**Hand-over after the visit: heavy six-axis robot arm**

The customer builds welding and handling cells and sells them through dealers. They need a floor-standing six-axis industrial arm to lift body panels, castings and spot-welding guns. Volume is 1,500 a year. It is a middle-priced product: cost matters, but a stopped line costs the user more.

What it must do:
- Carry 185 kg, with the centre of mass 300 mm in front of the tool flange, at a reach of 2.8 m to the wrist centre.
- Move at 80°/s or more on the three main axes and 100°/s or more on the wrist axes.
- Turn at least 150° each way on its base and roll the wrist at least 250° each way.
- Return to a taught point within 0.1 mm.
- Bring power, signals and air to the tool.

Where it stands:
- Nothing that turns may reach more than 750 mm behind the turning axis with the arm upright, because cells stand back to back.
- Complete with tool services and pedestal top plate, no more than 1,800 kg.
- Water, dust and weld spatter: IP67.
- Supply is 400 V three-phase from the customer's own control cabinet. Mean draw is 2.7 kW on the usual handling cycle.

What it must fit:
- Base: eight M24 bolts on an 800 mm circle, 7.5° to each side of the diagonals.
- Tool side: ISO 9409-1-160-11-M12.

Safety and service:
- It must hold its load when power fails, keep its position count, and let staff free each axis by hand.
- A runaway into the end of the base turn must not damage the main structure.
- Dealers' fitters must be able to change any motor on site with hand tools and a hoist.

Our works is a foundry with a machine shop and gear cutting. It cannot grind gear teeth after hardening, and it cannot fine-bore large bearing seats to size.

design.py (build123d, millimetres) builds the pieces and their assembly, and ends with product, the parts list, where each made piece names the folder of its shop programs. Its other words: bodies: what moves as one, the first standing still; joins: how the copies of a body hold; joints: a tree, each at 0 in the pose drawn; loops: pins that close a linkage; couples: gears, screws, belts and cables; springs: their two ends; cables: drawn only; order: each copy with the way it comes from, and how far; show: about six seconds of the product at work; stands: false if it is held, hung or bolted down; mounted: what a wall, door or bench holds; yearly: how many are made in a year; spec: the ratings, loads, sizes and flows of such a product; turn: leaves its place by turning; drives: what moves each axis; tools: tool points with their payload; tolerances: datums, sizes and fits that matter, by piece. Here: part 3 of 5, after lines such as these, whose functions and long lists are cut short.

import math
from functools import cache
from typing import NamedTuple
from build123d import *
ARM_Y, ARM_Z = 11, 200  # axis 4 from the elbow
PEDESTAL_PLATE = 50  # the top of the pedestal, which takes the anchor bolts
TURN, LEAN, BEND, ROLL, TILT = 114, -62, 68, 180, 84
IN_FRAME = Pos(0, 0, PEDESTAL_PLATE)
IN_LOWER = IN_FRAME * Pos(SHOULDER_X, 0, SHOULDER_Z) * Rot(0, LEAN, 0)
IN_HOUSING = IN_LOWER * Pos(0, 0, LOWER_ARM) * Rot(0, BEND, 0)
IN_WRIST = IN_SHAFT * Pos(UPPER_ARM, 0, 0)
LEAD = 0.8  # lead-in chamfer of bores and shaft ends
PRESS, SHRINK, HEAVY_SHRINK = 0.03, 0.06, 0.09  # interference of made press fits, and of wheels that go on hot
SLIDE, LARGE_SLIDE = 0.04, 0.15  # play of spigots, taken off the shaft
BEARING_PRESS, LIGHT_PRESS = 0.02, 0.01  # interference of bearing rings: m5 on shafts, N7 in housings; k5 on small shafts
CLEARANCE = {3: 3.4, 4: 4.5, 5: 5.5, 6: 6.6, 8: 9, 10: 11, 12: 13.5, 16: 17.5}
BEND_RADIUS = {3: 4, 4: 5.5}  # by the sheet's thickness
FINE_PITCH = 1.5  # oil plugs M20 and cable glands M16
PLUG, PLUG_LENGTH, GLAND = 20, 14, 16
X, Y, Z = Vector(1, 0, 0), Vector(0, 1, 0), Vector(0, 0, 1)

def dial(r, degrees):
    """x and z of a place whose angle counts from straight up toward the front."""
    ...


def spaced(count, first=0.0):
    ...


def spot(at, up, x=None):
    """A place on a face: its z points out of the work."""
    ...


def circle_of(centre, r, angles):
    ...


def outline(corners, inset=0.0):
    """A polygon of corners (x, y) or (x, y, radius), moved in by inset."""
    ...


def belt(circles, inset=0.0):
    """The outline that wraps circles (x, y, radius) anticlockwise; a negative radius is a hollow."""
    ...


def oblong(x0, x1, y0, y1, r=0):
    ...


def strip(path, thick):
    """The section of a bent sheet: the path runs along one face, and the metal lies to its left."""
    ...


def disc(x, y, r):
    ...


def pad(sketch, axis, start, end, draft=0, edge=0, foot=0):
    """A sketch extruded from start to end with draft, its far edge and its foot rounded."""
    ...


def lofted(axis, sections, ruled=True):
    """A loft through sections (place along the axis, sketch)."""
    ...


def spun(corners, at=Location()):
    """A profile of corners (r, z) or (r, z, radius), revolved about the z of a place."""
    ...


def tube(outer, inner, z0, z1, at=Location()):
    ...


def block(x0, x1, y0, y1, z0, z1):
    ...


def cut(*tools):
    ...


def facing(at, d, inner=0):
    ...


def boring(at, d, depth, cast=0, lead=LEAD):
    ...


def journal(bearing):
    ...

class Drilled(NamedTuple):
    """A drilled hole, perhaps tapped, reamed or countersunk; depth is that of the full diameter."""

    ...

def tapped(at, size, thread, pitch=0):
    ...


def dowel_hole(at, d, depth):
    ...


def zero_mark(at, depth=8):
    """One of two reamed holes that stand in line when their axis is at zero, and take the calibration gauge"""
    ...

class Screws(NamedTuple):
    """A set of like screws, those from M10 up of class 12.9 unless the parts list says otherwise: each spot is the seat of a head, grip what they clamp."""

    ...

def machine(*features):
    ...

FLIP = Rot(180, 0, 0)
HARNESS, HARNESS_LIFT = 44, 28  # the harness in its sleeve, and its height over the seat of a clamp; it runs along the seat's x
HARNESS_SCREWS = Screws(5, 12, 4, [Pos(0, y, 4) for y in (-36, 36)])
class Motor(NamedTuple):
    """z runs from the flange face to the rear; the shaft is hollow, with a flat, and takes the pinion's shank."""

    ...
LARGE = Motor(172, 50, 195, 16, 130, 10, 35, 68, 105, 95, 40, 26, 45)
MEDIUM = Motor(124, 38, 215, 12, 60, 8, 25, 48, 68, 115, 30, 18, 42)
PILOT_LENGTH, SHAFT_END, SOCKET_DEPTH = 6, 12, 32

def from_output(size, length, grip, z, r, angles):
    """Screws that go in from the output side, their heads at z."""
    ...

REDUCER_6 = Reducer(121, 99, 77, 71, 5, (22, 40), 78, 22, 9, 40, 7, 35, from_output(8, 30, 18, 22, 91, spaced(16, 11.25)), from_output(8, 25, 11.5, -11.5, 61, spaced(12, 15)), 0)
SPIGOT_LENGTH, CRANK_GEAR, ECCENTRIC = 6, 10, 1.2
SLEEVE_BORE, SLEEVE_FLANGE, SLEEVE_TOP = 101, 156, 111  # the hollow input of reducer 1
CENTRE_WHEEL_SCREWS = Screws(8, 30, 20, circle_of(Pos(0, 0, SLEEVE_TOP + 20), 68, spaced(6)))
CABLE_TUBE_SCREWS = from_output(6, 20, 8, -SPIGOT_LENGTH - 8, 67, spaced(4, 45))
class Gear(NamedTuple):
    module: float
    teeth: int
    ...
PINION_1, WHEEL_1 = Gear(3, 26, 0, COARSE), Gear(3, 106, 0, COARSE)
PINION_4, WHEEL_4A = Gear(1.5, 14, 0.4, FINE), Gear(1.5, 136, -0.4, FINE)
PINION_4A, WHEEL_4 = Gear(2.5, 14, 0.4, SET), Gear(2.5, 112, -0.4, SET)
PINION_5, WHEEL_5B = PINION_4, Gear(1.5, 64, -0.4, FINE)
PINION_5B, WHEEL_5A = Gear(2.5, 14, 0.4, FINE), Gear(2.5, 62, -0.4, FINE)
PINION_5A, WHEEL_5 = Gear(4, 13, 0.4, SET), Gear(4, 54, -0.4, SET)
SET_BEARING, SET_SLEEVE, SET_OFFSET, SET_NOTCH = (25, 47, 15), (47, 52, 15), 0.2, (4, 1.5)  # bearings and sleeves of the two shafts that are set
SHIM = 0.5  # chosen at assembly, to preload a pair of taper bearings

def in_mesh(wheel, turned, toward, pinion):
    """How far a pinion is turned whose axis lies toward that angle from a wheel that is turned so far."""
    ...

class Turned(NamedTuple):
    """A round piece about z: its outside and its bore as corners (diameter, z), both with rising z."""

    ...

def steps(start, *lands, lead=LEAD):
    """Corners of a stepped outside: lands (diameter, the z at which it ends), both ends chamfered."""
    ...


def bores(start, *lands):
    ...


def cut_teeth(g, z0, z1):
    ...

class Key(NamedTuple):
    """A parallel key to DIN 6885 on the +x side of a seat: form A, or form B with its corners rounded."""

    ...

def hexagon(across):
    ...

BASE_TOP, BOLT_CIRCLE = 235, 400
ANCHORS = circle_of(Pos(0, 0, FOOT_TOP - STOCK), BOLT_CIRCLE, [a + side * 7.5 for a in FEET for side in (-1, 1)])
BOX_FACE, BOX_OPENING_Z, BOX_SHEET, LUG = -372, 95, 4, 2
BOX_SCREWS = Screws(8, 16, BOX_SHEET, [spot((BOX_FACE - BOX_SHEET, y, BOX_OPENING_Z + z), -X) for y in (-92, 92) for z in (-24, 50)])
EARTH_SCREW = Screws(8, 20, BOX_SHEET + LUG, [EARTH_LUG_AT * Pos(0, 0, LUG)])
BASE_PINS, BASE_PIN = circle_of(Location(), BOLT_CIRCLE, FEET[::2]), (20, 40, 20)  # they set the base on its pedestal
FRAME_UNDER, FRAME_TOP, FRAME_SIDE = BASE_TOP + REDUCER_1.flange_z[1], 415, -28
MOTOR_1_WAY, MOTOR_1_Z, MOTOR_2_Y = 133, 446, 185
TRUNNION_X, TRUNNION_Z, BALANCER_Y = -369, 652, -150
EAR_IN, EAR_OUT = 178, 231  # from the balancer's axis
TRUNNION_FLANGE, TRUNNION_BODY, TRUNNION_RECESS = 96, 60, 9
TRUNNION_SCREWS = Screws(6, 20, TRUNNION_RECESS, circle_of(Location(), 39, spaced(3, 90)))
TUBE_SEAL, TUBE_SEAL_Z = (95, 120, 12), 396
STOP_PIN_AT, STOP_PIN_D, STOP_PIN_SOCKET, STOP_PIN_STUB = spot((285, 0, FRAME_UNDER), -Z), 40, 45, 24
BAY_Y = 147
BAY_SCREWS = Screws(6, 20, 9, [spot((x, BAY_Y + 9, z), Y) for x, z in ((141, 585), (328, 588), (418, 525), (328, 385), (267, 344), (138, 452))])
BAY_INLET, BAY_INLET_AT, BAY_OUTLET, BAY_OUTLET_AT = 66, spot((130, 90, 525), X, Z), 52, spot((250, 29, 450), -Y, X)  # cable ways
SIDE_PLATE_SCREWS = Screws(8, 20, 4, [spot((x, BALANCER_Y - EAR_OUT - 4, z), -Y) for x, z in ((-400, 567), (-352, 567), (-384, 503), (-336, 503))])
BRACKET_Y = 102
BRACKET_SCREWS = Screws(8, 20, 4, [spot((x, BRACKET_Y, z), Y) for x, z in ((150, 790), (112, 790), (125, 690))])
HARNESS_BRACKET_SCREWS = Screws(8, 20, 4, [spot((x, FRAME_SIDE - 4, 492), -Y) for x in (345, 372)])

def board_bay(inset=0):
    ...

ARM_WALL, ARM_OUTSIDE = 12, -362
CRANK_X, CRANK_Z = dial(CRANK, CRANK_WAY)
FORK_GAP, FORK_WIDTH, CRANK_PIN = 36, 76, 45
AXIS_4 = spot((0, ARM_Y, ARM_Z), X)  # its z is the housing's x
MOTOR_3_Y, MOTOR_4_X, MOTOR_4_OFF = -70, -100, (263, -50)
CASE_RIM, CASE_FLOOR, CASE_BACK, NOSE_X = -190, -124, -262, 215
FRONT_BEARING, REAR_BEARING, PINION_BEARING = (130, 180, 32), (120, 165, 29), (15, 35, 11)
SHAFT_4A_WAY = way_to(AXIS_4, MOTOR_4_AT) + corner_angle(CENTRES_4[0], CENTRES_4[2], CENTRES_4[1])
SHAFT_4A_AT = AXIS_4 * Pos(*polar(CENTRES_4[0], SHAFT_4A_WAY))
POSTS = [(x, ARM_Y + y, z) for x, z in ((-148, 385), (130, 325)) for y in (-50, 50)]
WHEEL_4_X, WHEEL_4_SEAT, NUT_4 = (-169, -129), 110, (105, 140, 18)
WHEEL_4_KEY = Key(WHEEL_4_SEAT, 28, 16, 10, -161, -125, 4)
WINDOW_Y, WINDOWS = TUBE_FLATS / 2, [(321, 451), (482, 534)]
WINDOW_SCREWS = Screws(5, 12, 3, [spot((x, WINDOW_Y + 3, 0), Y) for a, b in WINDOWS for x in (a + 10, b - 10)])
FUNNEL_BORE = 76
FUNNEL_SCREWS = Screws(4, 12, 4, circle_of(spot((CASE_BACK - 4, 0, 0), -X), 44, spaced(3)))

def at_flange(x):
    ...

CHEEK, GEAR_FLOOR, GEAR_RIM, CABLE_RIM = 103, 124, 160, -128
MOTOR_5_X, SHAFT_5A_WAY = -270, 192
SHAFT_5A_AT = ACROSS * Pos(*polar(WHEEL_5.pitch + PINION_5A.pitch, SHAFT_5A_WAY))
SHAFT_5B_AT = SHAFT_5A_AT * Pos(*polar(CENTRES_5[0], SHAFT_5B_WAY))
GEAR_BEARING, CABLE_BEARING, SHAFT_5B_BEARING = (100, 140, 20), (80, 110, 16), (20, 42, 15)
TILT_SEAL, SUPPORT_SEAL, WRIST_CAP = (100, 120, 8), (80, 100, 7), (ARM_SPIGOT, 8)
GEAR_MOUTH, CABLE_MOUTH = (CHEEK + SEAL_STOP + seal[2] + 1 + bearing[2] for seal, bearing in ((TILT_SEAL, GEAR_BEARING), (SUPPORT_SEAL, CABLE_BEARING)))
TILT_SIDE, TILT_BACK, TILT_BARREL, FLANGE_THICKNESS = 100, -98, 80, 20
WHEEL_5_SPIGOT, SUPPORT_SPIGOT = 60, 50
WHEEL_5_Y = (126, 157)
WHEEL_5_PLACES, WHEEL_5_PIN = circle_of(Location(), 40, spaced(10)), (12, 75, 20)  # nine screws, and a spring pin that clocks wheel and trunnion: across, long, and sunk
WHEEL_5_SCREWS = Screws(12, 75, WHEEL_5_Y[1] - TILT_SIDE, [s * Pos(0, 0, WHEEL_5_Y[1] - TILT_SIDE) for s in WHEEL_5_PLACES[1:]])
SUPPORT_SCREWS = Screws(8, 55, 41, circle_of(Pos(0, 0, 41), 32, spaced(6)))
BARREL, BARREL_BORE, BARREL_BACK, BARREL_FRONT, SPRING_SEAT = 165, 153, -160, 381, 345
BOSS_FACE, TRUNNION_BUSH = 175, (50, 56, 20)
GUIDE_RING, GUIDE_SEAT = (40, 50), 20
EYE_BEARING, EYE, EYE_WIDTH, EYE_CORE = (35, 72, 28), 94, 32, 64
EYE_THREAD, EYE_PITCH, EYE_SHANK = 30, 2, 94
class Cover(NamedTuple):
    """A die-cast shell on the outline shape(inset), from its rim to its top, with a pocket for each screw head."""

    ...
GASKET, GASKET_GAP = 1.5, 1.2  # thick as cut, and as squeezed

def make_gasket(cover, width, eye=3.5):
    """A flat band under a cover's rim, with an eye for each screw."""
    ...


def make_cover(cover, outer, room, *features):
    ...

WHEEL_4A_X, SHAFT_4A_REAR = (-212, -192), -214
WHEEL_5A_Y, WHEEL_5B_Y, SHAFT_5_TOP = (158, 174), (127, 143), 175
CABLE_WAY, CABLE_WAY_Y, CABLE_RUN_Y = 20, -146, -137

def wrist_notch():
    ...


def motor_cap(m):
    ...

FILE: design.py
def motor_cap_holes(m):
    return [*m.cap_screws.clear(), *[tapped(s, GLAND, 10, FINE_PITCH) for s in m.glands]]


def make_large_motor_cap():
    return make_cover(motor_cap(LARGE), motor_cap(LARGE).shell(), motor_cap(LARGE).hollow(), motor_cap_holes(LARGE))


def make_large_cap_gasket():
    return make_gasket(motor_cap(LARGE), 6)


def make_medium_cap_gasket():
    return make_gasket(motor_cap(MEDIUM), 6)


def make_medium_motor_cap():
    return make_cover(motor_cap(MEDIUM), motor_cap(MEDIUM).shell(), motor_cap(MEDIUM).hollow(), motor_cap_holes(MEDIUM))


# cover of the board bay, which carries both boards and the battery
BOARD_COVER = Cover(board_bay, Y, BAY_Y, 171, 9, BAY_SCREWS)
BOARD, POST_Y, STANDOFF, GUARD_STANDOFF = 1.6, 153, 30, 25
MEASURING_BOARD, BRAKE_BOARD, BOARD_HOLE, BOARD_MARGIN, BOARD_CORNER = (160, 110), (130, 60), 4.3, 6, 3
MEASURING_BOARD_AT = spot((255, POST_Y - STANDOFF, 511), -Y)
BRAKE_BOARD_AT = spot((292, POST_Y - BOARD, 505), Y)
BATTERY_AT, BATTERY_HEIGHT = spot((272, POST_Y, 402), -Y), 65  # two D cells, ER34615, on end
BRAKE_SOCKET, SOCKET_PEG = (-54.6, 0), 3  # Micro-Fit 3.0, right-angle, 2 x 8
SOCKET_PEGS = [(BRAKE_SOCKET[0] - 5.82, y) for y in (8.35, -8.35)]
BUTTON_PITCH = 18
BUTTONS = [((k - 2.5) * BUTTON_PITCH, 0) for k in range(6)]
BUTTON_SEATS = [BRAKE_BOARD_AT * Pos(x, y, BOARD_COVER.top - POST_Y + BOARD) for x, y in BUTTONS]
GUARD_SEATS = [BRAKE_BOARD_AT * Pos(x, 0, BOARD_COVER.top - POST_Y + BOARD) for x in (-76, 76)]


def board_holes(size):
    return [(x * (size[0] / 2 - BOARD_MARGIN), y * (size[1] / 2 - BOARD_MARGIN)) for x in (1, -1) for y in (1, -1)]


MEASURING_BOARD_SCREWS = Screws(4, 8, BOARD, [MEASURING_BOARD_AT * Pos(x, y, BOARD) for x, y in board_holes(MEASURING_BOARD)])
STANDOFFS = [s * Pos(0, 0, -BOARD - STANDOFF) for s in MEASURING_BOARD_SCREWS.spots]
BRAKE_BOARD_SCREWS = Screws(4, 8, BOARD, [BRAKE_BOARD_AT * Pos(x, y) * FLIP for x, y in board_holes(BRAKE_BOARD)])
BATTERY_SCREWS = Screws(4, 10, 3, [Pos(x, 0, 3) for x in (-42, 42)])
GUARD_SCREWS = Screws(4, 8, 3, [s * Pos(0, 0, GUARD_STANDOFF + 3) for s in GUARD_SEATS])
BOARD_POSTS = STANDOFFS + [s * Pos(0, 0, -screws.grip) for screws in (BRAKE_BOARD_SCREWS, BATTERY_SCREWS.seen(BATTERY_AT)) for s in screws.spots]
BOARD_COVER_CUTS = [facing(s, 14) for s in BOARD_POSTS]
BOARD_COVER_HOLES = [*BAY_SCREWS.clear(), *[tapped(s, 4, 9) for s in BOARD_POSTS], *[Drilled(s, 10, BOARD_COVER.wall + 1) for s in BUTTON_SEATS], *[tapped(s, 4, 8) for s in GUARD_SEATS]]


def board_cover_room():
    return BOARD_COVER.hollow() - [BOARD_COVER.post(s * FLIP, 9) for s in BOARD_POSTS]


def make_board_gasket():
    return make_gasket(BOARD_COVER, 10)


def make_board_cover():
    return make_cover(BOARD_COVER, BOARD_COVER.shell(), board_cover_room(), BOARD_COVER_CUTS, BOARD_COVER_HOLES)


def make_board(size, pegs=()):
    with BuildPart() as board:
        with BuildSketch():
            RectangleRounded(*size, BOARD_CORNER)
            with Locations(*board_holes(size)):
                Circle(BOARD_HOLE / 2, mode=Mode.SUBTRACT)
            for peg in pegs:
                with Locations(peg):
                    Circle(SOCKET_PEG / 2, mode=Mode.SUBTRACT)
        extrude(amount=BOARD)
    return board.part


def make_measuring_board():
    return make_board(MEASURING_BOARD)


def make_brake_board():
    return make_board(BRAKE_BOARD, SOCKET_PEGS)


# funnel at the rear of the arm shaft; z runs rearward from the shaft's end
FUNNEL_AT = spot((CASE_BACK, 0, 0), -X)
FUNNEL = [(34, -20), (37.3, -20), (FUNNEL_BORE / 2 - 0.2, 0), (78, 0, 14), (92, 14, 8), (92.4, 26), (88.6, 26), (88.2, 16, 4), (76.5, 4, 10), (34.6, 4, 3)]


def funnel_holes():
    return [spun([(0, 0), (2.2, 0), (2.3, 4), (0, 4)], FUNNEL_AT.inverse() * s * Pos(0, 0, -4)) for s in FUNNEL_SCREWS.spots]


def make_cable_funnel():
    with BuildPart() as funnel:
        add(spun(FUNNEL))
        cut(*funnel_holes())
    return funnel.part


class Toothed(NamedTuple):
    """A turned blank with teeth between two levels, and a key, a flat or screw holes for the torque."""

    blank: Turned
    gear: Gear
    face: tuple
    key: Key = None
    motor: Motor = None
    holes: list = []


def make_gear(t):
    with BuildPart() as gear:
        add(t.blank.solid())
        cut_teeth(t.gear, *t.face)
        if t.key:
            cut(t.key.keyway() if t.blank.inside else t.key.solid(t.key.seat))
        if t.motor:
            cut(block(t.motor.flat, 50, -50, 50, -SHAFT_END, SOCKET_DEPTH))
        machine(t.holes)
    return gear.part


def motor_pinion(g, m, face, *lands, outboard=None):
    """In the motor's frame: the journal of an outboard bearing, teeth, neck, and the shank that is pressed into the hollow shaft."""
    nose = [face[0] - 1 - outboard[2], (journal(outboard), face[0] - 1), (18.4, face[0])] if outboard else [face[0]]
    return Toothed(Turned(steps(*nose, (2 * g.tip, face[1]), *lands, (m.socket + PRESS, SOCKET_DEPTH - SHAFT_END - 2))), g, face, motor=m)


def keyed_wheel(g, face, key, *hub):
    return Toothed(Turned(steps(face[0], (2 * g.tip, face[1]), *hub), bores(face[0], (key.seat, hub[-1][1] if hub else face[1]))), g, face, key)


CENTRE_WHEEL_Z = (SLEEVE_TOP, SLEEVE_TOP + CENTRE_WHEEL_SCREWS.grip)
CENTRE_WHEEL = Toothed(Turned(steps(CENTRE_WHEEL_Z[0], (2 * WHEEL_1.tip, CENTRE_WHEEL_Z[1])), bores(CENTRE_WHEEL_Z[0], (110 + SLIDE, CENTRE_WHEEL_Z[1]))), WHEEL_1, CENTRE_WHEEL_Z, holes=CENTRE_WHEEL_SCREWS.clear())
TURN_PINION = motor_pinion(PINION_1, LARGE, (BASE_TOP + CENTRE_WHEEL_Z[0] - MOTOR_1_Z - 2, BASE_TOP + CENTRE_WHEEL_Z[1] - MOTOR_1_Z + 2), (40, -SHAFT_END))

ROLL_KEY = Key(28, 8, 7, 4, WHEEL_4A_X[0] + 1, WHEEL_4A_X[1] - 1)
ROLL_PINION = motor_pinion(PINION_4, MEDIUM, (WHEEL_4A_X[0] - MOTOR_4_X - 1, WHEEL_4A_X[1] - MOTOR_4_X + 1), (18, -72), (25, -SHAFT_END), outboard=PINION_BEARING)
ROLL_STEP_WHEEL = keyed_wheel(WHEEL_4A, WHEEL_4A_X, ROLL_KEY)
ROLL_STEP_SHAFT = Toothed(Turned(steps(SHAFT_4A_REAR - SET_BEARING[2], (journal(SET_BEARING), SHAFT_4A_REAR), (ROLL_KEY.seat + SHRINK, WHEEL_4A_X[1]), (30.5, WHEEL_4_X[0] - 2), (2 * PINION_4A.tip, WHEEL_4_X[1] + 2),
                                       (30, CASE_FLOOR), (journal(SET_BEARING), CASE_FLOOR + SET_BEARING[2]))), PINION_4A, (WHEEL_4_X[0] - 2, WHEEL_4_X[1] + 2), ROLL_KEY)
ROLL_WHEEL = keyed_wheel(WHEEL_4, WHEEL_4_X, WHEEL_4_KEY, (133, CASE_FLOOR))

FIRST_KEY, SECOND_KEY = Key(26, 8, 7, 4, WHEEL_5B_Y[0] + 1, WHEEL_5B_Y[1] - 1), Key(42, 12, 8, 5, WHEEL_5A_Y[0] + 1, WHEEL_5A_Y[1] - 1, 3)
TILT_PINION = motor_pinion(PINION_5, MEDIUM, (CHEEK - 2 - WHEEL_5B_Y[1], CHEEK - WHEEL_5B_Y[0]))
TILT_FIRST_WHEEL, TILT_SECOND_WHEEL = keyed_wheel(WHEEL_5B, WHEEL_5B_Y, FIRST_KEY), keyed_wheel(WHEEL_5A, WHEEL_5A_Y, SECOND_KEY)

TILT_FIRST_SHAFT = Toothed(Turned(steps(GEAR_FLOOR - SHAFT_5B_BEARING[2], (journal(SHAFT_5B_BEARING), GEAR_FLOOR), (FIRST_KEY.seat + SHRINK, WHEEL_5B_Y[1]), (30, WHEEL_5A_Y[0] - 1), (2 * PINION_5B.tip, WHEEL_5A_Y[1]),
                                        (25, SHAFT_5_TOP), (journal(SHAFT_5B_BEARING), SHAFT_5_TOP + SHAFT_5B_BEARING[2]))), PINION_5B, (WHEEL_5A_Y[0] - 1, WHEEL_5A_Y[1]), FIRST_KEY)
TILT_SECOND_SHAFT = Toothed(Turned(steps(GEAR_FLOOR - SET_BEARING[2], (journal(SET_BEARING), GEAR_FLOOR), (31, WHEEL_5_Y[0] - 1), (2 * PINION_5A.tip, WHEEL_5_Y[1]), (45, WHEEL_5A_Y[0]), (SECOND_KEY.seat + HEAVY_SHRINK, WHEEL_5A_Y[1]),
                                         (31, SHAFT_5_TOP), (journal(SET_BEARING), SHAFT_5_TOP + SET_BEARING[2]))), PINION_5A, (WHEEL_5_Y[0] - 1, WHEEL_5_Y[1]), SECOND_KEY)
TILT_WHEEL_Z = tuple(y - TILT_SIDE for y in WHEEL_5_Y)
TILT_WHEEL_SEAT, TILT_WHEEL_DISH = GEAR_MOUTH - TILT_SIDE + 2, 170  # the rim reaches over the bearing


def wheel_5_holes(top, thick):
    """For the screws and the pin, through the wheel or its trunnion."""
    return [Drilled(s * Pos(0, 0, top), CLEARANCE[WHEEL_5_SCREWS.size] if k else WHEEL_5_PIN[0], thick + 1) for k, s in enumerate(WHEEL_5_PLACES)]


TILT_WHEEL = Toothed(Turned(steps(TILT_WHEEL_Z[0], (2 * WHEEL_5.tip, TILT_WHEEL_Z[1])), bores(TILT_WHEEL_Z[0], (TILT_WHEEL_DISH, TILT_WHEEL_SEAT), (WHEEL_5_SPIGOT, TILT_WHEEL_Z[1]))), WHEEL_5, TILT_WHEEL_Z,
                     holes=wheel_5_holes(TILT_WHEEL_Z[1], TILT_WHEEL_Z[1] - TILT_WHEEL_SEAT))


def make_centre_wheel():
    return make_gear(CENTRE_WHEEL)


def make_turn_pinion():
    return make_gear(TURN_PINION)


def make_roll_pinion():
    return make_gear(ROLL_PINION)


def make_roll_step_wheel():
    return make_gear(ROLL_STEP_WHEEL)


def make_roll_step_shaft():
    return make_gear(ROLL_STEP_SHAFT)


def make_roll_wheel():
    return make_gear(ROLL_WHEEL)


def make_tilt_pinion():
    return make_gear(TILT_PINION)


def make_tilt_first_wheel():
    return make_gear(TILT_FIRST_WHEEL)


def make_tilt_first_shaft():
    return make_gear(TILT_FIRST_SHAFT)


def make_tilt_second_wheel():
    return make_gear(TILT_SECOND_WHEEL)


def make_tilt_second_shaft():
    return make_gear(TILT_SECOND_SHAFT)


def make_tilt_wheel():
    return make_gear(TILT_WHEEL)


# ---------------------------------------------------------------- turned pieces
def make_turned(shape, *features):
    with BuildPart() as piece:
        add(shape.solid())
        machine(*features)
    return piece.part


GEAR_TRUNNION = Turned(steps(-SPIGOT_LENGTH, (WHEEL_5_SPIGOT - SLIDE, 0), (journal(GEAR_BEARING), GEAR_MOUTH - TILT_SIDE), (110, TILT_WHEEL_SEAT), (WHEEL_5_SPIGOT - SLIDE, TILT_WHEEL_SEAT + SPIGOT_LENGTH)))
GEAR_TRUNNION_HOLES = wheel_5_holes(TILT_WHEEL_SEAT, TILT_WHEEL_SEAT)

# The flange of the other trunnion holds the grease in its bearing, and its shim preloads the pair by 0.2.
SUPPORT_SHIM, SUPPORT_SHOULDER = (CABLE_BEARING[0], 88, SHIM), CABLE_MOUTH - TILT_SIDE + SHIM
SUPPORT = Turned(steps(-SPIGOT_LENGTH, (SUPPORT_SPIGOT - SLIDE, 0), (journal(CABLE_BEARING), SUPPORT_SHOULDER), (SUPPORT_SHIM[1], SUPPORT_SHOULDER + 1), (116, SUPPORT_SCREWS.grip)), bores(-SPIGOT_LENGTH, (36, SUPPORT_SCREWS.grip)))

# An eccentric sleeve is turned by its notch until the mesh is tight, and kept so by retaining compound
SLEEVE_BLANK = Turned(steps(0, (SET_SLEEVE[1] - SLIDE, SET_SLEEVE[2]), lead=0.4), bores(0, (SET_SLEEVE[0] - 0.5, SET_SLEEVE[2])))
SLEEVE_BORE_AT = Pos(-SET_OFFSET, 0)
SLEEVE_SHIM, FIRST_SHIM = (42, SET_SLEEVE[1], SHIM), (30, SHAFT_5B_BEARING[1], SHIM)  # DIN 988

# The tool flange is ISO 9409-1-160-11-M12: eleven M12 and a 12 H7 pin hole on a 160 circle, and a 100 H7 recess.
TOOL_CIRCLE, TOOL_RECESS, TOOL_RECESS_DEPTH, FLANGE_HUB = 160, 100, 8, 4
TOOL_SPOTS = [s * FLIP for s in circle_of(Pos(0, 0, -FLANGE_THICKNESS), TOOL_CIRCLE / 2, spaced(12))]
TOOL_FLANGE = Turned(steps(-FLANGE_THICKNESS, (200, -FLANGE_HUB), (2 * REDUCER_6.bore - 2, 0)),
                     bores(-FLANGE_THICKNESS, (TOOL_RECESS, TOOL_RECESS_DEPTH - FLANGE_THICKNESS), (60, -SPIGOT_LENGTH - 1), (2 * REDUCER_6.spigot + SLIDE, 0)))
TOOL_FLANGE_CUTS = [boring(s * Pos(0, 0, FLANGE_THICKNESS - REDUCER_6.carrier_screws.grip), 15, FLANGE_THICKNESS - REDUCER_6.carrier_screws.grip, CLEARANCE[8], 0) for s in REDUCER_6.carrier_screws.spots]
TOOL_FLANGE_HOLES = [*REDUCER_6.carrier_screws.clear(), REDUCER_6.pin_hole(1, Location()), zero_mark(spot((100, 0, -12), X)),
                     dowel_hole(TOOL_SPOTS[0], 12, FLANGE_THICKNESS), *[tapped(s, 12, FLANGE_THICKNESS) for s in TOOL_SPOTS[1:]]]

CABLE_TUBE_TOP = 186
CABLE_TUBE = Turned(steps(-SPIGOT_LENGTH - CABLE_TUBE_SCREWS.grip, (148, -SPIGOT_LENGTH), (TUBE_SEAL[0], CABLE_TUBE_TOP)), [(80, -SPIGOT_LENGTH - CABLE_TUBE_SCREWS.grip), (80, CABLE_TUBE_TOP)])

# The stop pin is of mild steel and stands with its full section in the socket, so that a crash bends it and spares the castings; the stub only keeps it in.
STOP_PIN_TIP = -STOP_PIN_SOCKET - STOP_PIN_STUB
STOP_PIN = Turned([(13, STOP_PIN_TIP), (16, STOP_PIN_TIP + 1.5), (16, -STOP_PIN_SOCKET - 4), (13, -STOP_PIN_SOCKET - 4), (13, -STOP_PIN_SOCKET), *steps(-STOP_PIN_SOCKET, (STOP_PIN_D - SLIDE, 85))])
STOP_PIN_HOLES = [Drilled(spot((STOP_PIN_D / 2, 0, 72), X), 10, 42)]

TRUNNION_FLOAT = 2  # to each side: the balancer finds its place in line with the crank, as the cradle gives under the pull
TRUNNION_PIN = Turned(steps(BOSS_FACE - EAR_OUT - TRUNNION_BUSH[2] + TRUNNION_FLOAT + 0.5, (TRUNNION_BUSH[0] - SLIDE, BOSS_FACE - EAR_OUT + TRUNNION_FLOAT), (TRUNNION_BODY - SLIDE, -TRUNNION_RECESS), (TRUNNION_FLANGE, 0)))
TRUNNION_PIN_HOLES = TRUNNION_SCREWS.clear(sink=2.24 * TRUNNION_SCREWS.size)

# The pin is pressed into one ear of the fork. The nut clamps the bearing's inner ring between its shoulder and the sleeve, which slides in the other ear.
CRANK_NUT, CRANK_NUT_PITCH, CRANK_WASHER = (30, 45, 7), 1.5, (31, 56, 4)  # KM 6 on a washer ISO 7089
CRANK_SHOULDER, CRANK_GRIP = (FORK_WIDTH - EYE_BEARING[2]) / 2, FORK_WIDTH + 1
CRANK_THREAD_END = CRANK_GRIP + CRANK_WASHER[2] + CRANK_NUT[2] + 2
PIN = Turned([(52, -6), (54, -5), (54, 0), (CRANK_PIN + PRESS, 0), (CRANK_PIN + PRESS, CRANK_SHOULDER - LEAD), (CRANK_PIN - 2 * LEAD, CRANK_SHOULDER), (EYE_BEARING[0] - LIGHT_PRESS, CRANK_SHOULDER), (EYE_BEARING[0] - LIGHT_PRESS, FORK_WIDTH - 5),
              (EYE_BEARING[0] - 2, FORK_WIDTH - 4), (27.7, FORK_WIDTH - 4), (27.7, FORK_WIDTH - 1), (CRANK_NUT[0], FORK_WIDTH - 1), (CRANK_NUT[0], CRANK_THREAD_END - 1), (CRANK_NUT[0] - 2, CRANK_THREAD_END)])
CRANK_SLEEVE = Turned(steps(FORK_WIDTH - CRANK_SHOULDER, (CRANK_PIN - SLIDE, CRANK_GRIP)), bores(FORK_WIDTH - CRANK_SHOULDER, (EYE_BEARING[0] + SLIDE, CRANK_GRIP)))

ROD, ROD_BORE, ROD_THREAD, ROD_PITCH, ROD_LENGTH, EYE_REACH, EYE_DEPTH = GUIDE_RING[0], 21, 36, 2, 542, 60, 40
OUTER_SEAT, MIDDLE_SEAT, INNER_SEAT, CORE_SEAT, PISTON_HUB = 10, 14, 18, 22, 40
PISTON = Turned(steps(0, (300, OUTER_SEAT), (250, MIDDLE_SEAT), (204, INNER_SEAT), (164, CORE_SEAT), (128, PISTON_HUB)), bores(0, (ROD_THREAD, PISTON_HUB)))
PISTON_ROD = Turned([(ROD_THREAD - 2.4, 0), (ROD_THREAD, 1.2), (ROD_THREAD, PISTON_HUB - 4), (33, PISTON_HUB - 4), (33, PISTON_HUB), (ROD - SLIDE, PISTON_HUB), (ROD - SLIDE, ROD_LENGTH - 1), (ROD - 2, ROD_LENGTH)],
                    [(ROD_BORE, 0), *[(d, ROD_LENGTH - depth) for d, depth in ((ROD_BORE, EYE_DEPTH + 6), (EYE_THREAD - EYE_PITCH, EYE_DEPTH + 6), (EYE_THREAD - EYE_PITCH, EYE_DEPTH), (EYE_THREAD, EYE_DEPTH), (EYE_THREAD, 0))]])
GUIDE_TUBE = Turned(steps(-30, (GUIDE_SEAT + PRESS, 0), (ROD_BORE - 0.3, 320)), [(12, -30), (12, 320)])
BUSH_PRESS = 0.08  # the press closes the bore by nearly as much, which is turned that much wider
GUIDE_BUSH = Turned(steps(SPRING_SEAT, (GUIDE_RING[1] - 2, SPRING_SEAT + 12), (GUIDE_RING[1] + BUSH_PRESS, BARREL_FRONT)), bores(SPRING_SEAT, (GUIDE_RING[0] + SLIDE + BUSH_PRESS, BARREL_FRONT)))

SHELF_Z, SHELF_THICK = 450, 4
SPACERS = [Turned(steps(0, (25, SHELF_Z - z)), bores(0, (11, SHELF_Z - z))) for _, _, z in POSTS[::2]]
HOSE_ROD_X, HOSE_ROD_Z, HOSE_Z = (235, 790), 398, 465
HOSE_ROD = Turned(steps(HOSE_ROD_X[0], (40, HOSE_ROD_X[1])), [(30, x) for x in HOSE_ROD_X])


def make_gear_trunnion():
    return make_turned(GEAR_TRUNNION, GEAR_TRUNNION_HOLES)


def make_support_trunnion():
    return make_turned(SUPPORT, SUPPORT_SCREWS.clear())


def make_tool_flange():
    return make_turned(TOOL_FLANGE, TOOL_FLANGE_CUTS, TOOL_FLANGE_HOLES)


def make_cable_tube():
    return make_turned(CABLE_TUBE, CABLE_TUBE_SCREWS.clear())


def make_stop_pin():
    return make_turned(STOP_PIN, STOP_PIN_HOLES)


def make_trunnion_pin():
    return make_turned(TRUNNION_PIN, TRUNNION_PIN_HOLES)


def make_crank_pin():
    return make_turned(PIN)


def make_crank_sleeve():
    return make_turned(CRANK_SLEEVE)


def make_eccentric_sleeve():
    width, depth = SET_NOTCH
    with BuildPart() as sleeve:
        add(SLEEVE_BLANK.solid())
        cut(tube(SET_SLEEVE[0], 0, 0, SET_SLEEVE[2], SLEEVE_BORE_AT))
        cut(block(0, SET_SLEEVE[1], -width / 2, width / 2, SET_SLEEVE[2] - depth, SET_SLEEVE[2]))
    return sleeve.part


def make_piston():
    return make_turned(PISTON)


def make_piston_rod():
    return make_turned(PISTON_ROD)


def make_guide_tube():
    return make_turned(GUIDE_TUBE)


def make_guide_ring():
    return make_turned(GUIDE_BUSH)


def make_short_spacer():
    return make_turned(SPACERS[0])


def make_long_spacer():
    return make_turned(SPACERS[1])


def make_hose_rod():
    return make_turned(HOSE_ROD, HOSE_ROD_HOLES)


# ---------------------------------------------------------------- balancer springs
CRANK_AT = IN_LOWER * spot((CRANK_X, BALANCER_Y, CRANK_Z), Y)
PIVOT_AT = IN_FRAME * Pos(TRUNNION_X, BALANCER_Y, TRUNNION_Z)
PULL = CRANK_AT.position - PIVOT_AT.position
IN_BALANCER = PIVOT_AT * Rot(0, -math.degrees(math.atan2(PULL.Z, PULL.X)), 0)
PISTON_X = PULL.length - EYE_REACH - ROD_LENGTH
IN_ROD = IN_BALANCER * at_flange(PISTON_X)


class Spring(NamedTuple):
    outer: float
    wire: float
    coils: float
    free: float
    seat: float

    @property
    def fitted(self):
        return SPRING_SEAT - PISTON_X - self.seat


# Together they pull with 17 kN when the lower arm is upright and 31 kN when it leans fully forward, which leaves the drive under its rated torque at any lean.
# They are of quenched and tempered 51CrV4, coiled left and right in turn, ground at the ends, shot-peened and set; the full stroke takes 700 to 750 MPa, where EN 13906-1 allows 830 to 880.
OUTER_SPRING, MIDDLE_SPRING = Spring(298, 22, 6.5, 850, OUTER_SEAT), Spring(246, 19, 7.5, 800, MIDDLE_SEAT)
INNER_SPRING, CORE_SPRING = Spring(200, 16, 9, 775, INNER_SEAT), Spring(160, 14, 10.25, 675, CORE_SEAT)


def make_spring(s):
    """The room that the coils take; their wire, turns and free length are the sizes above"""
    with BuildPart() as spring:
        with BuildSketch():
            Circle(s.outer / 2)
            Circle(s.outer / 2 - s.wire, mode=Mode.SUBTRACT)
        extrude(amount=s.fitted)
    return spring.part


def make_outer_spring():
    return make_spring(OUTER_SPRING)


def make_middle_spring():
    return make_spring(MIDDLE_SPRING)


def make_inner_spring():
    return make_spring(INNER_SPRING)


def make_core_spring():
    return make_spring(CORE_SPRING)


# ---------------------------------------------------------------- sheet metal
# Box, lid and frame are welded tight all round (MAG); the connector plate lies on a gasket, and the cables leave by a sealing insert.
# The plugs' screws pass through the plate, and go in with thread sealant.
BOX_BACK, BOX_HALF, BOX_UNDER, BOX_TOP, BOX_CHAMFER = -565, 290, 25, 215, 26
BOX_END, BOX_INSIDE = BOX_BACK + BOX_SHEET, BOX_HALF - BOX_SHEET
BOX_SECTION = [(side * y, z) for side in (1, -1) for y, z in ((BOX_HALF, BOX_UNDER), (BOX_HALF, BOX_TOP - BOX_CHAMFER), (BOX_HALF - BOX_CHAMFER, BOX_TOP))[::side]]
BOX_OUTLET, BOX_OUTLET_AT = 84, spot((BOX_FACE - BOX_SHEET, 0, BOX_OPENING_Z), X)
PLATE_MARGIN, PLATE_BAND = 13, 16
PLATE_SCREW_INSET = PLATE_MARGIN + PLATE_BAND / 2
PLATE_SCREWS = Screws(5, 12, BOX_SHEET, [spot((BOX_BACK, y, z), -X) for y, z in (
    *[(y, z) for y in range(-250, 251, 100) for z in (BOX_UNDER + PLATE_SCREW_INSET, BOX_TOP - PLATE_SCREW_INSET)], *[(side * (BOX_HALF - PLATE_SCREW_INSET), (BOX_UNDER + BOX_TOP) / 2) for side in (1, -1)])])
PLATE = Cover(lambda inset: outline([(*c, 35) for c in BOX_SECTION], PLATE_MARGIN + inset), X, BOX_END, BOX_BACK, 0, PLATE_SCREWS)
POWER_PLUG_AT, DRESS_PLUG_AT, SIGNAL_PLUG_AT = (spot((BOX_BACK, y, 125), -X) for y in (20, -140, 150))
POWER_INSERT, DRESS_INSERT, SIGNAL_INSERT = (60, 38), (50, 18), 36  # half sizes, and a diameter
SIGNAL_PLUG_SCREWS = Screws(4, 12, 6, [Pos(x, y, 6) for x in (-22, 22) for y in (-22, 22)])


def insert(size):
    return oblong(-size[0], size[0], -size[1], size[1], 4)


def plug_screws(size):
    return Screws(4, 12, 6, [Pos(x * (size[0] + 12), y * size[1], 6) for x in (1, -1) for y in (1, -1)])


LARGE_PLUGS = [(POWER_PLUG_AT, POWER_INSERT), (DRESS_PLUG_AT, DRESS_INSERT)]
POWER_PLUG_SCREWS = plug_screws(POWER_INSERT)._replace(spots=[at * s for at, size in LARGE_PLUGS for s in plug_screws(size).spots])
CONNECTOR_BOX_HOLES = [*BOX_SCREWS.clear(), *EARTH_SCREW.clear(LUG)]
BOX_FRAME_HOLES = PLATE_SCREWS.tapped(BOX_SHEET)
CONNECTOR_PLATE_HOLES = [*PLATE_SCREWS.clear(), *POWER_PLUG_SCREWS.tapped(BOX_SHEET), *SIGNAL_PLUG_SCREWS.seen(SIGNAL_PLUG_AT).tapped(BOX_SHEET)]


# the top of the pedestal
PEDESTAL, PEDESTAL_CORNER, PEDESTAL_OPENING = 750, 20, 500
PEDESTAL_HOLES = [
    *[tapped(Pos(s.position.X, s.position.Y), 24, PEDESTAL_PLATE + 7) for s in ANCHORS],
    *[Drilled(s, 24, PEDESTAL_PLATE + 1) for s in circle_of(Location(), 295, spaced(8, 22.5))],
    *[dowel_hole(s, BASE_PIN[0], BASE_PIN[2]) for s in BASE_PINS],
]


def make_pedestal_plate():
    with BuildPart() as plate:
        with BuildSketch():
            RectangleRounded(PEDESTAL, PEDESTAL, PEDESTAL_CORNER)
            Circle(PEDESTAL_OPENING / 2, mode=Mode.SUBTRACT)
        extrude(amount=-PEDESTAL_PLATE)
        machine(PEDESTAL_HOLES)
    return plate.part


def box_inside(under):
    """What the lid encloses, down to a level."""
    return outline([(y, under - BOX_SHEET) if z == BOX_UNDER else (y, z, BEND_RADIUS[BOX_SHEET] + BOX_SHEET) for y, z in BOX_SECTION], BOX_SHEET)


def make_connector_box():
    with BuildPart() as box:
        add(pad(strip([(BOX_END, BOX_UNDER), (BOX_FACE, BOX_UNDER), (BOX_FACE, BOX_TOP)], BOX_SHEET), Y, -BOX_INSIDE, BOX_INSIDE))
        add(pad(box_inside(0), X, BOX_BACK, 0), mode=Mode.INTERSECT)
        cut(tube(BOX_OUTLET, 0, 0, BOX_SHEET, BOX_OUTLET_AT))
        machine(CONNECTOR_BOX_HOLES)
    return box.part


def make_box_frame():
    with BuildPart() as frame:
        add(pad(box_inside(BOX_UNDER + BOX_SHEET), X, BOX_END, BOX_END + BOX_SHEET))
        cut(pad(PLATE.shape(PLATE_BAND), X, BOX_END, BOX_END + BOX_SHEET))
        machine(BOX_FRAME_HOLES)
    return frame.part


def make_box_gasket():
    return make_gasket(PLATE, PLATE_BAND)


def make_connector_plate():
    with BuildPart() as plate:
        add(pad(PLATE.shape(0), X, BOX_END, BOX_BACK))
        cut(*[at * pad(outline(insert(size), -0.5), Z, 0, -BOX_SHEET) for at, size in LARGE_PLUGS], tube(SIGNAL_INSERT + 1, 0, -BOX_SHEET, 0, SIGNAL_PLUG_AT))
        machine(CONNECTOR_PLATE_HOLES)
    return plate.part


def make_box_lid():
    with BuildPart() as lid:
        add(pad(strip(BOX_SECTION, BOX_SHEET), X, BOX_END, BOX_FACE))
    return lid.part


BRACKET_SHEET = 4
SIDE_PLATE_Y = BALANCER_Y - EAR_OUT - BRACKET_SHEET
SIDE_PLATE = [(-473, 743), (-473, 725, 20), (-426, 594, 60), (-392, 486, 14), (-269, 486, 14), (-185, 590, 10), (-185, 651, 6), (-302, 651, 20), (-359, 718, 20), (-359, 743)]
SIDE_TAB, SIDE_TAB_LEAN, SIDE_TAB_Z = 130, 35, 754
SIDE_ARM, SIDE_ARM_Y = [(-276, 605, 6), (-35, 605, 6), (-35, 651, 6), (-292, 651, 6)], SIDE_PLATE_Y + BRACKET_SHEET
SIDE_ARM_SCREWS = Screws(6, 10, BRACKET_SHEET, [spot((x, SIDE_PLATE_Y, 638), -Y) for x in (-272, -202)])
STRAPS = [spot((x, SIDE_ARM_Y + BRACKET_SHEET / 2, 628), X) for x in (-176, -84)]
HARNESS_BRACKET, HARNESS_BRACKET_Z = [(330, -48), (388, -48), (388, -72, 10), (300, -100, 20), (204, -100, 8), (204, -62, 8), (330, -62, 8)], 468
FRAME_CLAMP = spot((250, -81, HARNESS_BRACKET_Z), -Z, -Y)
CABLE_BRACKET = [(168, 672, 14), (168, 810, 14), (45, 822, 20), (45, 836), (-70, 836), (-70, 776, 14), (60, 760, 40), (104, 672, 14)]
BUNDLE_CLAMPS = [spot((-110, SIDE_ARM_Y, 692), -Y), spot((22, BRACKET_Y, 800), Y, Z)]
BUNDLE_CLAMP_SCREWS = Screws(4, 10, 4, [Pos(0, y, 4) for y in (-52, -76)])
SIDE_PLATE_HOLES = [*SIDE_PLATE_SCREWS.clear(), *SIDE_ARM_SCREWS.clear()]
SIDE_ARM_HOLES = [*SIDE_ARM_SCREWS.tapped(BRACKET_SHEET), *BUNDLE_CLAMP_SCREWS.seen(BUNDLE_CLAMPS[0]).tapped(BRACKET_SHEET)]
HARNESS_BRACKET_HOLES = [*HARNESS_BRACKET_SCREWS.clear(), *HARNESS_SCREWS.seen(FRAME_CLAMP).tapped(BRACKET_SHEET)]
CABLE_BRACKET_HOLES = [*BRACKET_SCREWS.clear(), *BUNDLE_CLAMP_SCREWS.seen(BUNDLE_CLAMPS[1]).tapped(BRACKET_SHEET)]


def make_side_plate():
    reach, rise = dial(SIDE_TAB, SIDE_TAB_LEAN)
    with BuildPart() as plate:
        add(pad(outline(SIDE_PLATE), Y, SIDE_PLATE_Y, SIDE_PLATE_Y + BRACKET_SHEET))
        add(pad(strip([(SIDE_PLATE_Y + reach, SIDE_TAB_Z + rise), (SIDE_PLATE_Y, SIDE_TAB_Z), (SIDE_PLATE_Y, SIDE_PLATE[0][1])], BRACKET_SHEET), X, SIDE_PLATE[0][0], SIDE_PLATE[-1][0] - 24))
        machine(SIDE_PLATE_HOLES)
    return plate.part


def make_side_arm():
    with BuildPart() as arm:
        add(pad(outline(SIDE_ARM), Y, SIDE_ARM_Y, SIDE_ARM_Y + BRACKET_SHEET))
        machine(SIDE_ARM_HOLES)
    return arm.part


def make_harness_bracket():
    (rear, y), (front, _), z = *HARNESS_BRACKET[:2], HARNESS_BRACKET_Z
    with BuildPart() as bracket:
        add(pad(outline(HARNESS_BRACKET), Z, z, z + BRACKET_SHEET))
        add(pad(strip([(y, z), (FRAME_SIDE, z), (FRAME_SIDE, z + 38)], BRACKET_SHEET), X, rear, front))
        machine(HARNESS_BRACKET_HOLES)
    return bracket.part


def make_cable_bracket():
    (front, z), (rear, _) = CABLE_BRACKET[3:5]
    with BuildPart() as bracket:
        add(pad(outline(CABLE_BRACKET), Y, BRACKET_Y, BRACKET_Y - BRACKET_SHEET))
        add(pad(strip([(BRACKET_Y, z), (BRACKET_Y, z + 14), (BRACKET_Y - 62, z + 14)], BRACKET_SHEET), X, rear, front))
        machine(CABLE_BRACKET_HOLES)
    return bracket.part


def make_button_guard():
    (x0, y, z), (x1, _, _) = (s.position for s in GUARD_SCREWS.spots)
    with BuildPart() as guard:
        add(pad(belt([(x0 + 8, z, 24), (x1 - 8, z, 24)]), Y, y, y - GUARD_SCREWS.grip))
        machine(GUARD_SCREWS.clear())
    return guard.part


def make_window_cover(k):
    with BuildPart() as cover:
        add(pad(outline(oblong(*WINDOWS[k], -31, 31, 12)), Y, WINDOW_Y, WINDOW_Y + WINDOW_SCREWS.grip))
        machine(WINDOW_SCREWS.clear()[2 * k : 2 * k + 2])
    return cover.part


def make_long_window_cover():
    return make_window_cover(0)


def make_short_window_cover():
    return make_window_cover(1)


# ---------------------------------------------------------------- dress pack
SHELF_X, SHELF_Y, SHELF_TOP = (-366, 320), (-110, 130), SHELF_Z + SHELF_THICK
SHELF_SCREWS = [Screws(10, length, SHELF_TOP - posts[0][2], [Pos(x, y, SHELF_TOP) for x, y, _ in posts]) for length, posts in ((80, POSTS[:2]), (140, POSTS[2:]))]
JUNCTION_BOX_AT, VALVE_ISLAND_AT = Pos(-268, ARM_Y - 10, SHELF_TOP), Pos(30, ARM_Y, SHELF_TOP)
VALVE_BOX_AT, ROD_HOLDER_AT = Pos(0, -78, SHELF_Z) * FLIP, Pos(275, ARM_Y, SHELF_Z) * FLIP
JUNCTION_BOX_SCREWS = Screws(4, 10, 4, [Pos(x, y, 4) for x in (-85, 85) for y in (-90, 90)])
VALVE_ISLAND_SCREWS = Screws(4, 16, 10, [Pos(x, y, 10) for x in (-68, 68) for y in (-36, 36)])
VALVE_BOX_SCREWS = from_output(6, 16, SHELF_THICK, -SHELF_THICK, 70, (0, 180))
ROD_HOLDER_SCREWS = Screws(8, 20, SHELF_THICK, [Pos(x, y, -SHELF_THICK) * FLIP for x in (-25, 25) for y in (-24, 24)])
SHELF_HOLES = [*[Drilled(s, CLEARANCE[10], SHELF_THICK + 1) for screws in SHELF_SCREWS for s in screws.spots], *JUNCTION_BOX_SCREWS.seen(JUNCTION_BOX_AT).tapped(SHELF_THICK),
               *VALVE_ISLAND_SCREWS.seen(VALVE_ISLAND_AT).tapped(SHELF_THICK), *VALVE_BOX_SCREWS.seen(VALVE_BOX_AT).clear(), *ROD_HOLDER_SCREWS.seen(ROD_HOLDER_AT).clear()]
HOSE, HOSE_CLAMP_X, CLAMP_WIDTH = 70, (455, 745), 45
HOSE_CLAMPS = [spot((x, ARM_Y, HOSE_Z), X) for x in HOSE_CLAMP_X]
ROD_SCREWS = Screws(8, 70, 56, [spot((x, ARM_Y + 36, HOSE_ROD_Z), Y) for x in (ROD_HOLDER_AT.position.X, *[x + CLAMP_WIDTH / 2 for x in HOSE_CLAMP_X])])
HOSE_ROD_AT = spot((0, ARM_Y, HOSE_ROD_Z), X)
HOSE_ROD_HOLES = ROD_SCREWS.seen(HOSE_ROD_AT.inverse()).clear(start=16)
HOLDER_SCREW, CLAMP_SCREW = (ROD_SCREWS._replace(spots=[at.inverse() * s]) for at, s in zip((ROD_HOLDER_AT, HOSE_CLAMPS[0]), ROD_SCREWS.spots))
CHANGER_SCREWS = Screws(12, 35, 20, [s * Pos(0, 0, 20) for s in circle_of(Location(), TOOL_CIRCLE / 2, spaced(6))])
CHANGER_HOSE = spot((-150, 0, 105), -X)


def make_shelf():
    (right, left), drop = SHELF_Y, SHELF_TOP - 36
    with BuildPart() as shelf:
        add(pad(strip([(left + 8, drop), (left + 8, SHELF_TOP), (right - 8, SHELF_TOP), (right - 8, drop + 4)], SHELF_THICK), X, *SHELF_X))
        machine(SHELF_HOLES)
    return shelf.part


def make_junction_box():
    with BuildPart() as box:
        add(pad(outline(oblong(-100, 100, -100, 100, 8)), Z, 0, JUNCTION_BOX_SCREWS.grip))
        add(pad(outline(oblong(-105, 105, -78, 78, 6)), Z, 0, 105))
        add(pad(outline(oblong(-108, 108, -81, 81, 8)), Z, 105, 125, edge=4))
        cut(pad(outline(oblong(-102, 102, -75, 75, 4)), Z, 4, 121))
        machine(JUNCTION_BOX_SCREWS.clear())
    return box.part


def make_valve_island():
    with BuildPart() as island:
        add(pad(outline(oblong(-80, 80, -46, 46, 4)), Z, 0, VALVE_ISLAND_SCREWS.grip))
        add(pad(outline(oblong(-60, 60, -46, 46, 3)), Z, 0, 70))
        for x in range(-48, 49, 24):
            add(pad(outline(oblong(x - 10, x + 10, -44, 44, 2)), Z, 70, 125))
            add([tube(14, 0, 125, 156, Pos(x, y)) for y in (-28, 28)])
        machine(VALVE_ISLAND_SCREWS.clear())
    return island.part


def make_valve_box():
    with BuildPart() as box:
        add(pad(outline(oblong(-90, 90, -30, 30, 10)), Z, 0, 112, edge=6))
        machine(VALVE_BOX_SCREWS.tapped())
    return box.part


def make_rod_holder():
    with BuildPart() as holder:
        add(pad(outline(oblong(-40, 40, -36, 36, 6)), Z, 0, 84, edge=4))
        cut(tube(40.2, 0, -40, 40, spot((0, 0, SHELF_Z - HOSE_ROD_Z), X)))
        machine(ROD_HOLDER_SCREWS.tapped(), HOLDER_SCREW.clear(), HOLDER_SCREW.tapped())
    return holder.part


def make_hose_clamp():
    drop = HOSE_ROD_Z - HOSE_Z
    with BuildPart() as clamp:
        add(pad(belt([(0, 0, 52), (0, drop, 30)]), Z, 0, CLAMP_WIDTH, edge=4, foot=4))
        add(pad(outline(oblong(-12, 12, 40, 66, 4)), Z, 8, CLAMP_WIDTH - 8))
        add(pad(outline(oblong(-36, 36, drop - 12, drop + 12, 3)), Z, 8, CLAMP_WIDTH - 8))
        cut(tube(76, 0, 0, CLAMP_WIDTH), tube(40.2, 0, 0, CLAMP_WIDTH, Pos(0, drop)))
        machine(CLAMP_SCREW.clear(), CLAMP_SCREW.tapped())
    return clamp.part


def make_hose_spring():
    """The corrugated sleeve that draws the hose back."""
    length = HOSE_CLAMP_X[1] - HOSE_CLAMP_X[0] - CLAMP_WIDTH
    ribs = [(r, length * (k + f) / 12) for k in range(12) for r, f in ((38, 0), (38, 0.2), (44, 0.35), (44, 0.65), (38, 0.8))]
    return spun([(HOSE / 2 + 1, -12), (38, -12), *ribs[1:], (38, length + 12), (HOSE / 2 + 1, length + 12)])


def make_bundle_clamp():
    with BuildPart() as clamp:
        add(tube(68, 60, -20, 20, spot((0, 0, 34), X)))
        add(pad(outline(oblong(-20, 20, -86, 4, 2)), Z, 0, BUNDLE_CLAMP_SCREWS.grip))
        machine(BUNDLE_CLAMP_SCREWS.clear())
    return clamp.part


def make_harness_clamp():
    with BuildPart() as clamp:
        add(tube(HARNESS + 8, HARNESS, -15, 15, spot((0, 0, HARNESS_LIFT), X)))
        add(pad(outline(oblong(-15, 15, -44, 44, 3)), Z, 0, HARNESS_SCREWS.grip))
        machine(HARNESS_SCREWS.clear())
    return clamp.part


def make_edge_guard():
    """Slit corrugated tube on the edge of the lower arm's top mouth, about the mouth's centre."""
    r, z, ribs, step = 294, ARM_WALL / -2 - ARM_OUTSIDE, 27, 1.2
    slit = outline(oblong(r - 10, r + 20, z - ARM_WALL / 2, z + ARM_WALL / 2))
    with BuildPart() as guard:
        for k in range(ribs):
            add(Rot(0, 0, step * (k - ribs / 2) - 90) * Solid.revolve(Plane.XZ * (disc(r, z, 13 + 2 * (k % 2)) - slit), step, Axis.Z))
    return guard.part


def make_strap():
    return pad(outline(oblong(-6, 6, -27, 27, 4)), Z, 0, 42) - block(-BRACKET_SHEET / 2, BRACKET_SHEET / 2, -23, 23, 0, 42)


def make_tool_changer():
    """The robot's half, with its modules and the holder of the hose; z runs away from the flange."""
    with BuildPart() as changer:
        add(spun([(0, 1 - TOOL_RECESS_DEPTH), (TOOL_RECESS / 2 - 1, 1 - TOOL_RECESS_DEPTH), (TOOL_RECESS / 2 - 0.02, 2 - TOOL_RECESS_DEPTH), (TOOL_RECESS / 2 - 0.02, 0), (98, 0), (98, CHANGER_SCREWS.grip), (66, CHANGER_SCREWS.grip), (66, 45),
                  (100, 45, 3), (100, 125, 3), (45, 125), (45, 150, 5), (0, 150)]))
        add([Rot(0, 0, a) * pad(outline(oblong(90, 138, -30, 30, 6)), Z, 62, 135, edge=4) for a in (60, 0, -60, -120)])
        add(tube(100, 0, -55, 0, CHANGER_HOSE))
        cut(*[tube(22, 0, 0, 110, s) for s in CHANGER_SCREWS.spots])
        machine(CHANGER_SCREWS.clear())
    return changer.part


# ---------------------------------------------------------------- other bought parts
def make_large_plug(size):
    (a, b), fixing = size, plug_screws(size)
    with BuildPart() as plug:
        add(pad(outline(oblong(-a - 20, a + 20, -b - 8, b + 8, 5)), Z, 0, fixing.grip))
        add(pad(outline(insert(size)), Z, 0, -22))
        add(lofted(Z, [(z, outline(oblong(-x, x, -y, y, 8))) for z, x, y in ((fixing.grip, a + 5, b + 6), (80, a + 5, b + 6), (130, 28, 24))]))
        add(spun([(0, 130), (20, 130), (20, 182, 6), (0, 182)]))
        machine(fixing.clear())
    return plug.part


def make_earth_lug():
    """A ring terminal to DIN 46234, its barrel toward +x."""
    with BuildPart() as lug:
        add(pad(belt([(0, 0, 7), (16, 0, 3)]), Z, 0, LUG))
        add(tube(7, 0, 14, 24, spot((0, 0, 3.5), X)))
        cut(tube(8.4, 0, 0, LUG))
    return lug.part

def make_signal_plug():
    with BuildPart() as plug:
        add(pad(outline(oblong(-29, 29, -29, 29, 5)), Z, 0, SIGNAL_PLUG_SCREWS.grip))
        add(spun([(0, -22), (SIGNAL_INSERT / 2, -22), (SIGNAL_INSERT / 2, 0), (21, 0), (21, 22), (24, 22), (24, 52), (19, 52), (19, 95), (13, 105), (13, 125, 4), (0, 125)]))
        machine(SIGNAL_PLUG_SCREWS.clear())
    return plug.part


def make_drain_plug():
    return spun([(0, -10), (PLUG / 2, -10), (PLUG / 2, 0), (13, 0), (13, 10), (9, 10), (9, 20), (14, 20), (14, 50, 4), (0, 50)])


def make_spring_pin(d, length, sunk):
    """ISO 8752, as fitted."""
    with BuildPart() as pin:
        add(Turned(steps(-sunk, (d, length - sunk)), [(0.6 * d, -sunk), (0.6 * d, length - sunk)]).solid())
        cut(block(0, d, -0.4, 0.4, -length, length))
    return pin.part


def make_wrist_cap():
    r, width = WRIST_CAP[0] / 2, WRIST_CAP[1]
    return spun([(0, 0), (r, 0), (r, width), (r - 3, width), (r - 3, 2), (0, 2)])


@cache
def make_standoff(length):
    with BuildPart() as standoff:
        add(pad(hexagon(7), Z, 0, length))
        add(tube(4, 0, -6, 0))
        cut(tube(4, 0, length - 9, length))
    return standoff.part


@cache
def make_button():
    """A sealing boot whose stem rests over the switch on the board."""
    wall = BOARD_COVER.wall
    return spun([(0, -wall - 4), (2, -wall - 4), (2, -wall - 1.5), (5, -wall - 1.5), (5.6, -wall), (5, -wall), (5, 0), (7, 0), (7, 5, 3), (0, 5)])


# The cables keep their lanes through the seals of the board bay
POWER_CABLE, RESOLVER_CABLE, SIGNAL_CABLE, DRESS_CABLE, AIR_LINE = {1: 10, 2: 10, 3: 10, 4: 9, 5: 8, 6: 7}, 7, 8, 22, 10
ARM_LANES, PAIR_PITCH = {3: (-14, -5.5), 4: (-14, 5.5), 5: (4, -5.5), 6: (4, 5.5)}, 10
SIGNAL_LANE, BRAKE_LANE, RESOLVER_LANES = (18, 0), (0, -18), {1: (-5, 18), 2: (5, 18)}
POWER_LANES = {1: (-12, -25), 2: (0, -28), 3: (12, -25), 4: (22, -17), 5: (-22, -17), 6: (0, -16)}  # these three lines: through the base
DRESS_LANES, AIR_LANE = [(-23, 12), (0, 22), (23, 12)], (0, 0)
BASE_SIGNAL_LANE, BASE_BRAKE_LANE = (11, -12), (-11, -12)
WRIST_LANES = {5: (4.5, -4.5), 6: (13.5, -13.5)}
CABLE_SEAL, CABLE_SEAL_OVERSIZE = 10, 1.042


def make_cable_seal(way, others, power_lanes=ARM_LANES):
    with BuildPart() as seal:
        with BuildSketch():
            Circle(way * CABLE_SEAL_OVERSIZE / 2)
            for at, d in [*[(at, POWER_CABLE[k]) for k, at in power_lanes.items()], *others]:
                with Locations(at):
                    Circle(d / 2, mode=Mode.SUBTRACT)
        extrude(amount=CABLE_SEAL)
    return seal.part


def make_inlet_seal():
    return make_cable_seal(BAY_INLET, [(SIGNAL_LANE, SIGNAL_CABLE), (BRAKE_LANE, SIGNAL_CABLE), *[(at, RESOLVER_CABLE) for at in RESOLVER_LANES.values()]])


def make_outlet_seal():
    return make_cable_seal(BAY_OUTLET, [((a + PAIR_PITCH, b), RESOLVER_CABLE) for a, b in ARM_LANES.values()])


def make_box_seal():
    return make_cable_seal(BOX_OUTLET, [*[(at, DRESS_CABLE) for at in DRESS_LANES], (AIR_LANE, AIR_LINE), (BASE_SIGNAL_LANE, SIGNAL_CABLE), (BASE_BRAKE_LANE, SIGNAL_CABLE)], POWER_LANES)


def make_wrist_seal():
    """It fills the notch of the wrist's cable cover."""
    with BuildPart() as seal:
        add(wrist_notch() & block(-463, -443, CABLE_WAY_Y, CABLE_RIM, -CABLE_WAY, CABLE_WAY))
        cut(*[tube(d, 0, -470, -430, spot((0, CABLE_RUN_Y + GASKET_GAP, z), X)) for k, lanes in WRIST_LANES.items() for z, d in zip(lanes, (POWER_CABLE[k], RESOLVER_CABLE))])
    return seal.part


def make_battery():
    with BuildPart() as battery:
        add(pad(outline(oblong(-50, 50, -9, 9, 4)), Z, 0, BATTERY_SCREWS.grip))
        add(pad(outline(oblong(-35, 35, -18, 18, 6)), Z, 0, BATTERY_HEIGHT, edge=2))
        machine(BATTERY_SCREWS.clear())
    return battery.part


@cache
def make_anchor_bolt():
    """ISO 4762 M24 x 100; its thread stands in the pedestal's plate."""
    with BuildPart() as bolt:
        add(spun([(0, -100), (12, -100), (12, 0), (18, 0), (18, 22), (16, 24), (0, 24)]))
        cut(pad(hexagon(19), Z, 12, 24))
    return bolt.part


# ---------------------------------------------------------------- where things stand
def in_frame(places):
    return [IN_FRAME * at for at in places]


def turned(at, degrees):
    return at * Rot(0, 0, degrees)


def along(at, *levels):
    """Places on the z of another, the last of two turned round."""
    return [at * Pos(0, 0, z) * turn for z, turn in zip(levels, (Location(), FLIP))]


ON_AXIS_4, ON_SHAFT_4A, ON_SHAFT_5A, ON_SHAFT_5B = IN_HOUSING * AXIS_4, IN_HOUSING * SHAFT_4A_AT, IN_WRIST * SHAFT_5A_AT, IN_WRIST * SHAFT_5B_AT
STEP_TURN = in_mesh(WHEEL_4, 0, SHAFT_4A_WAY, PINION_4A)
SECOND_TURN = in_mesh(WHEEL_5, TILT, SHAFT_5A_WAY, PINION_5A)
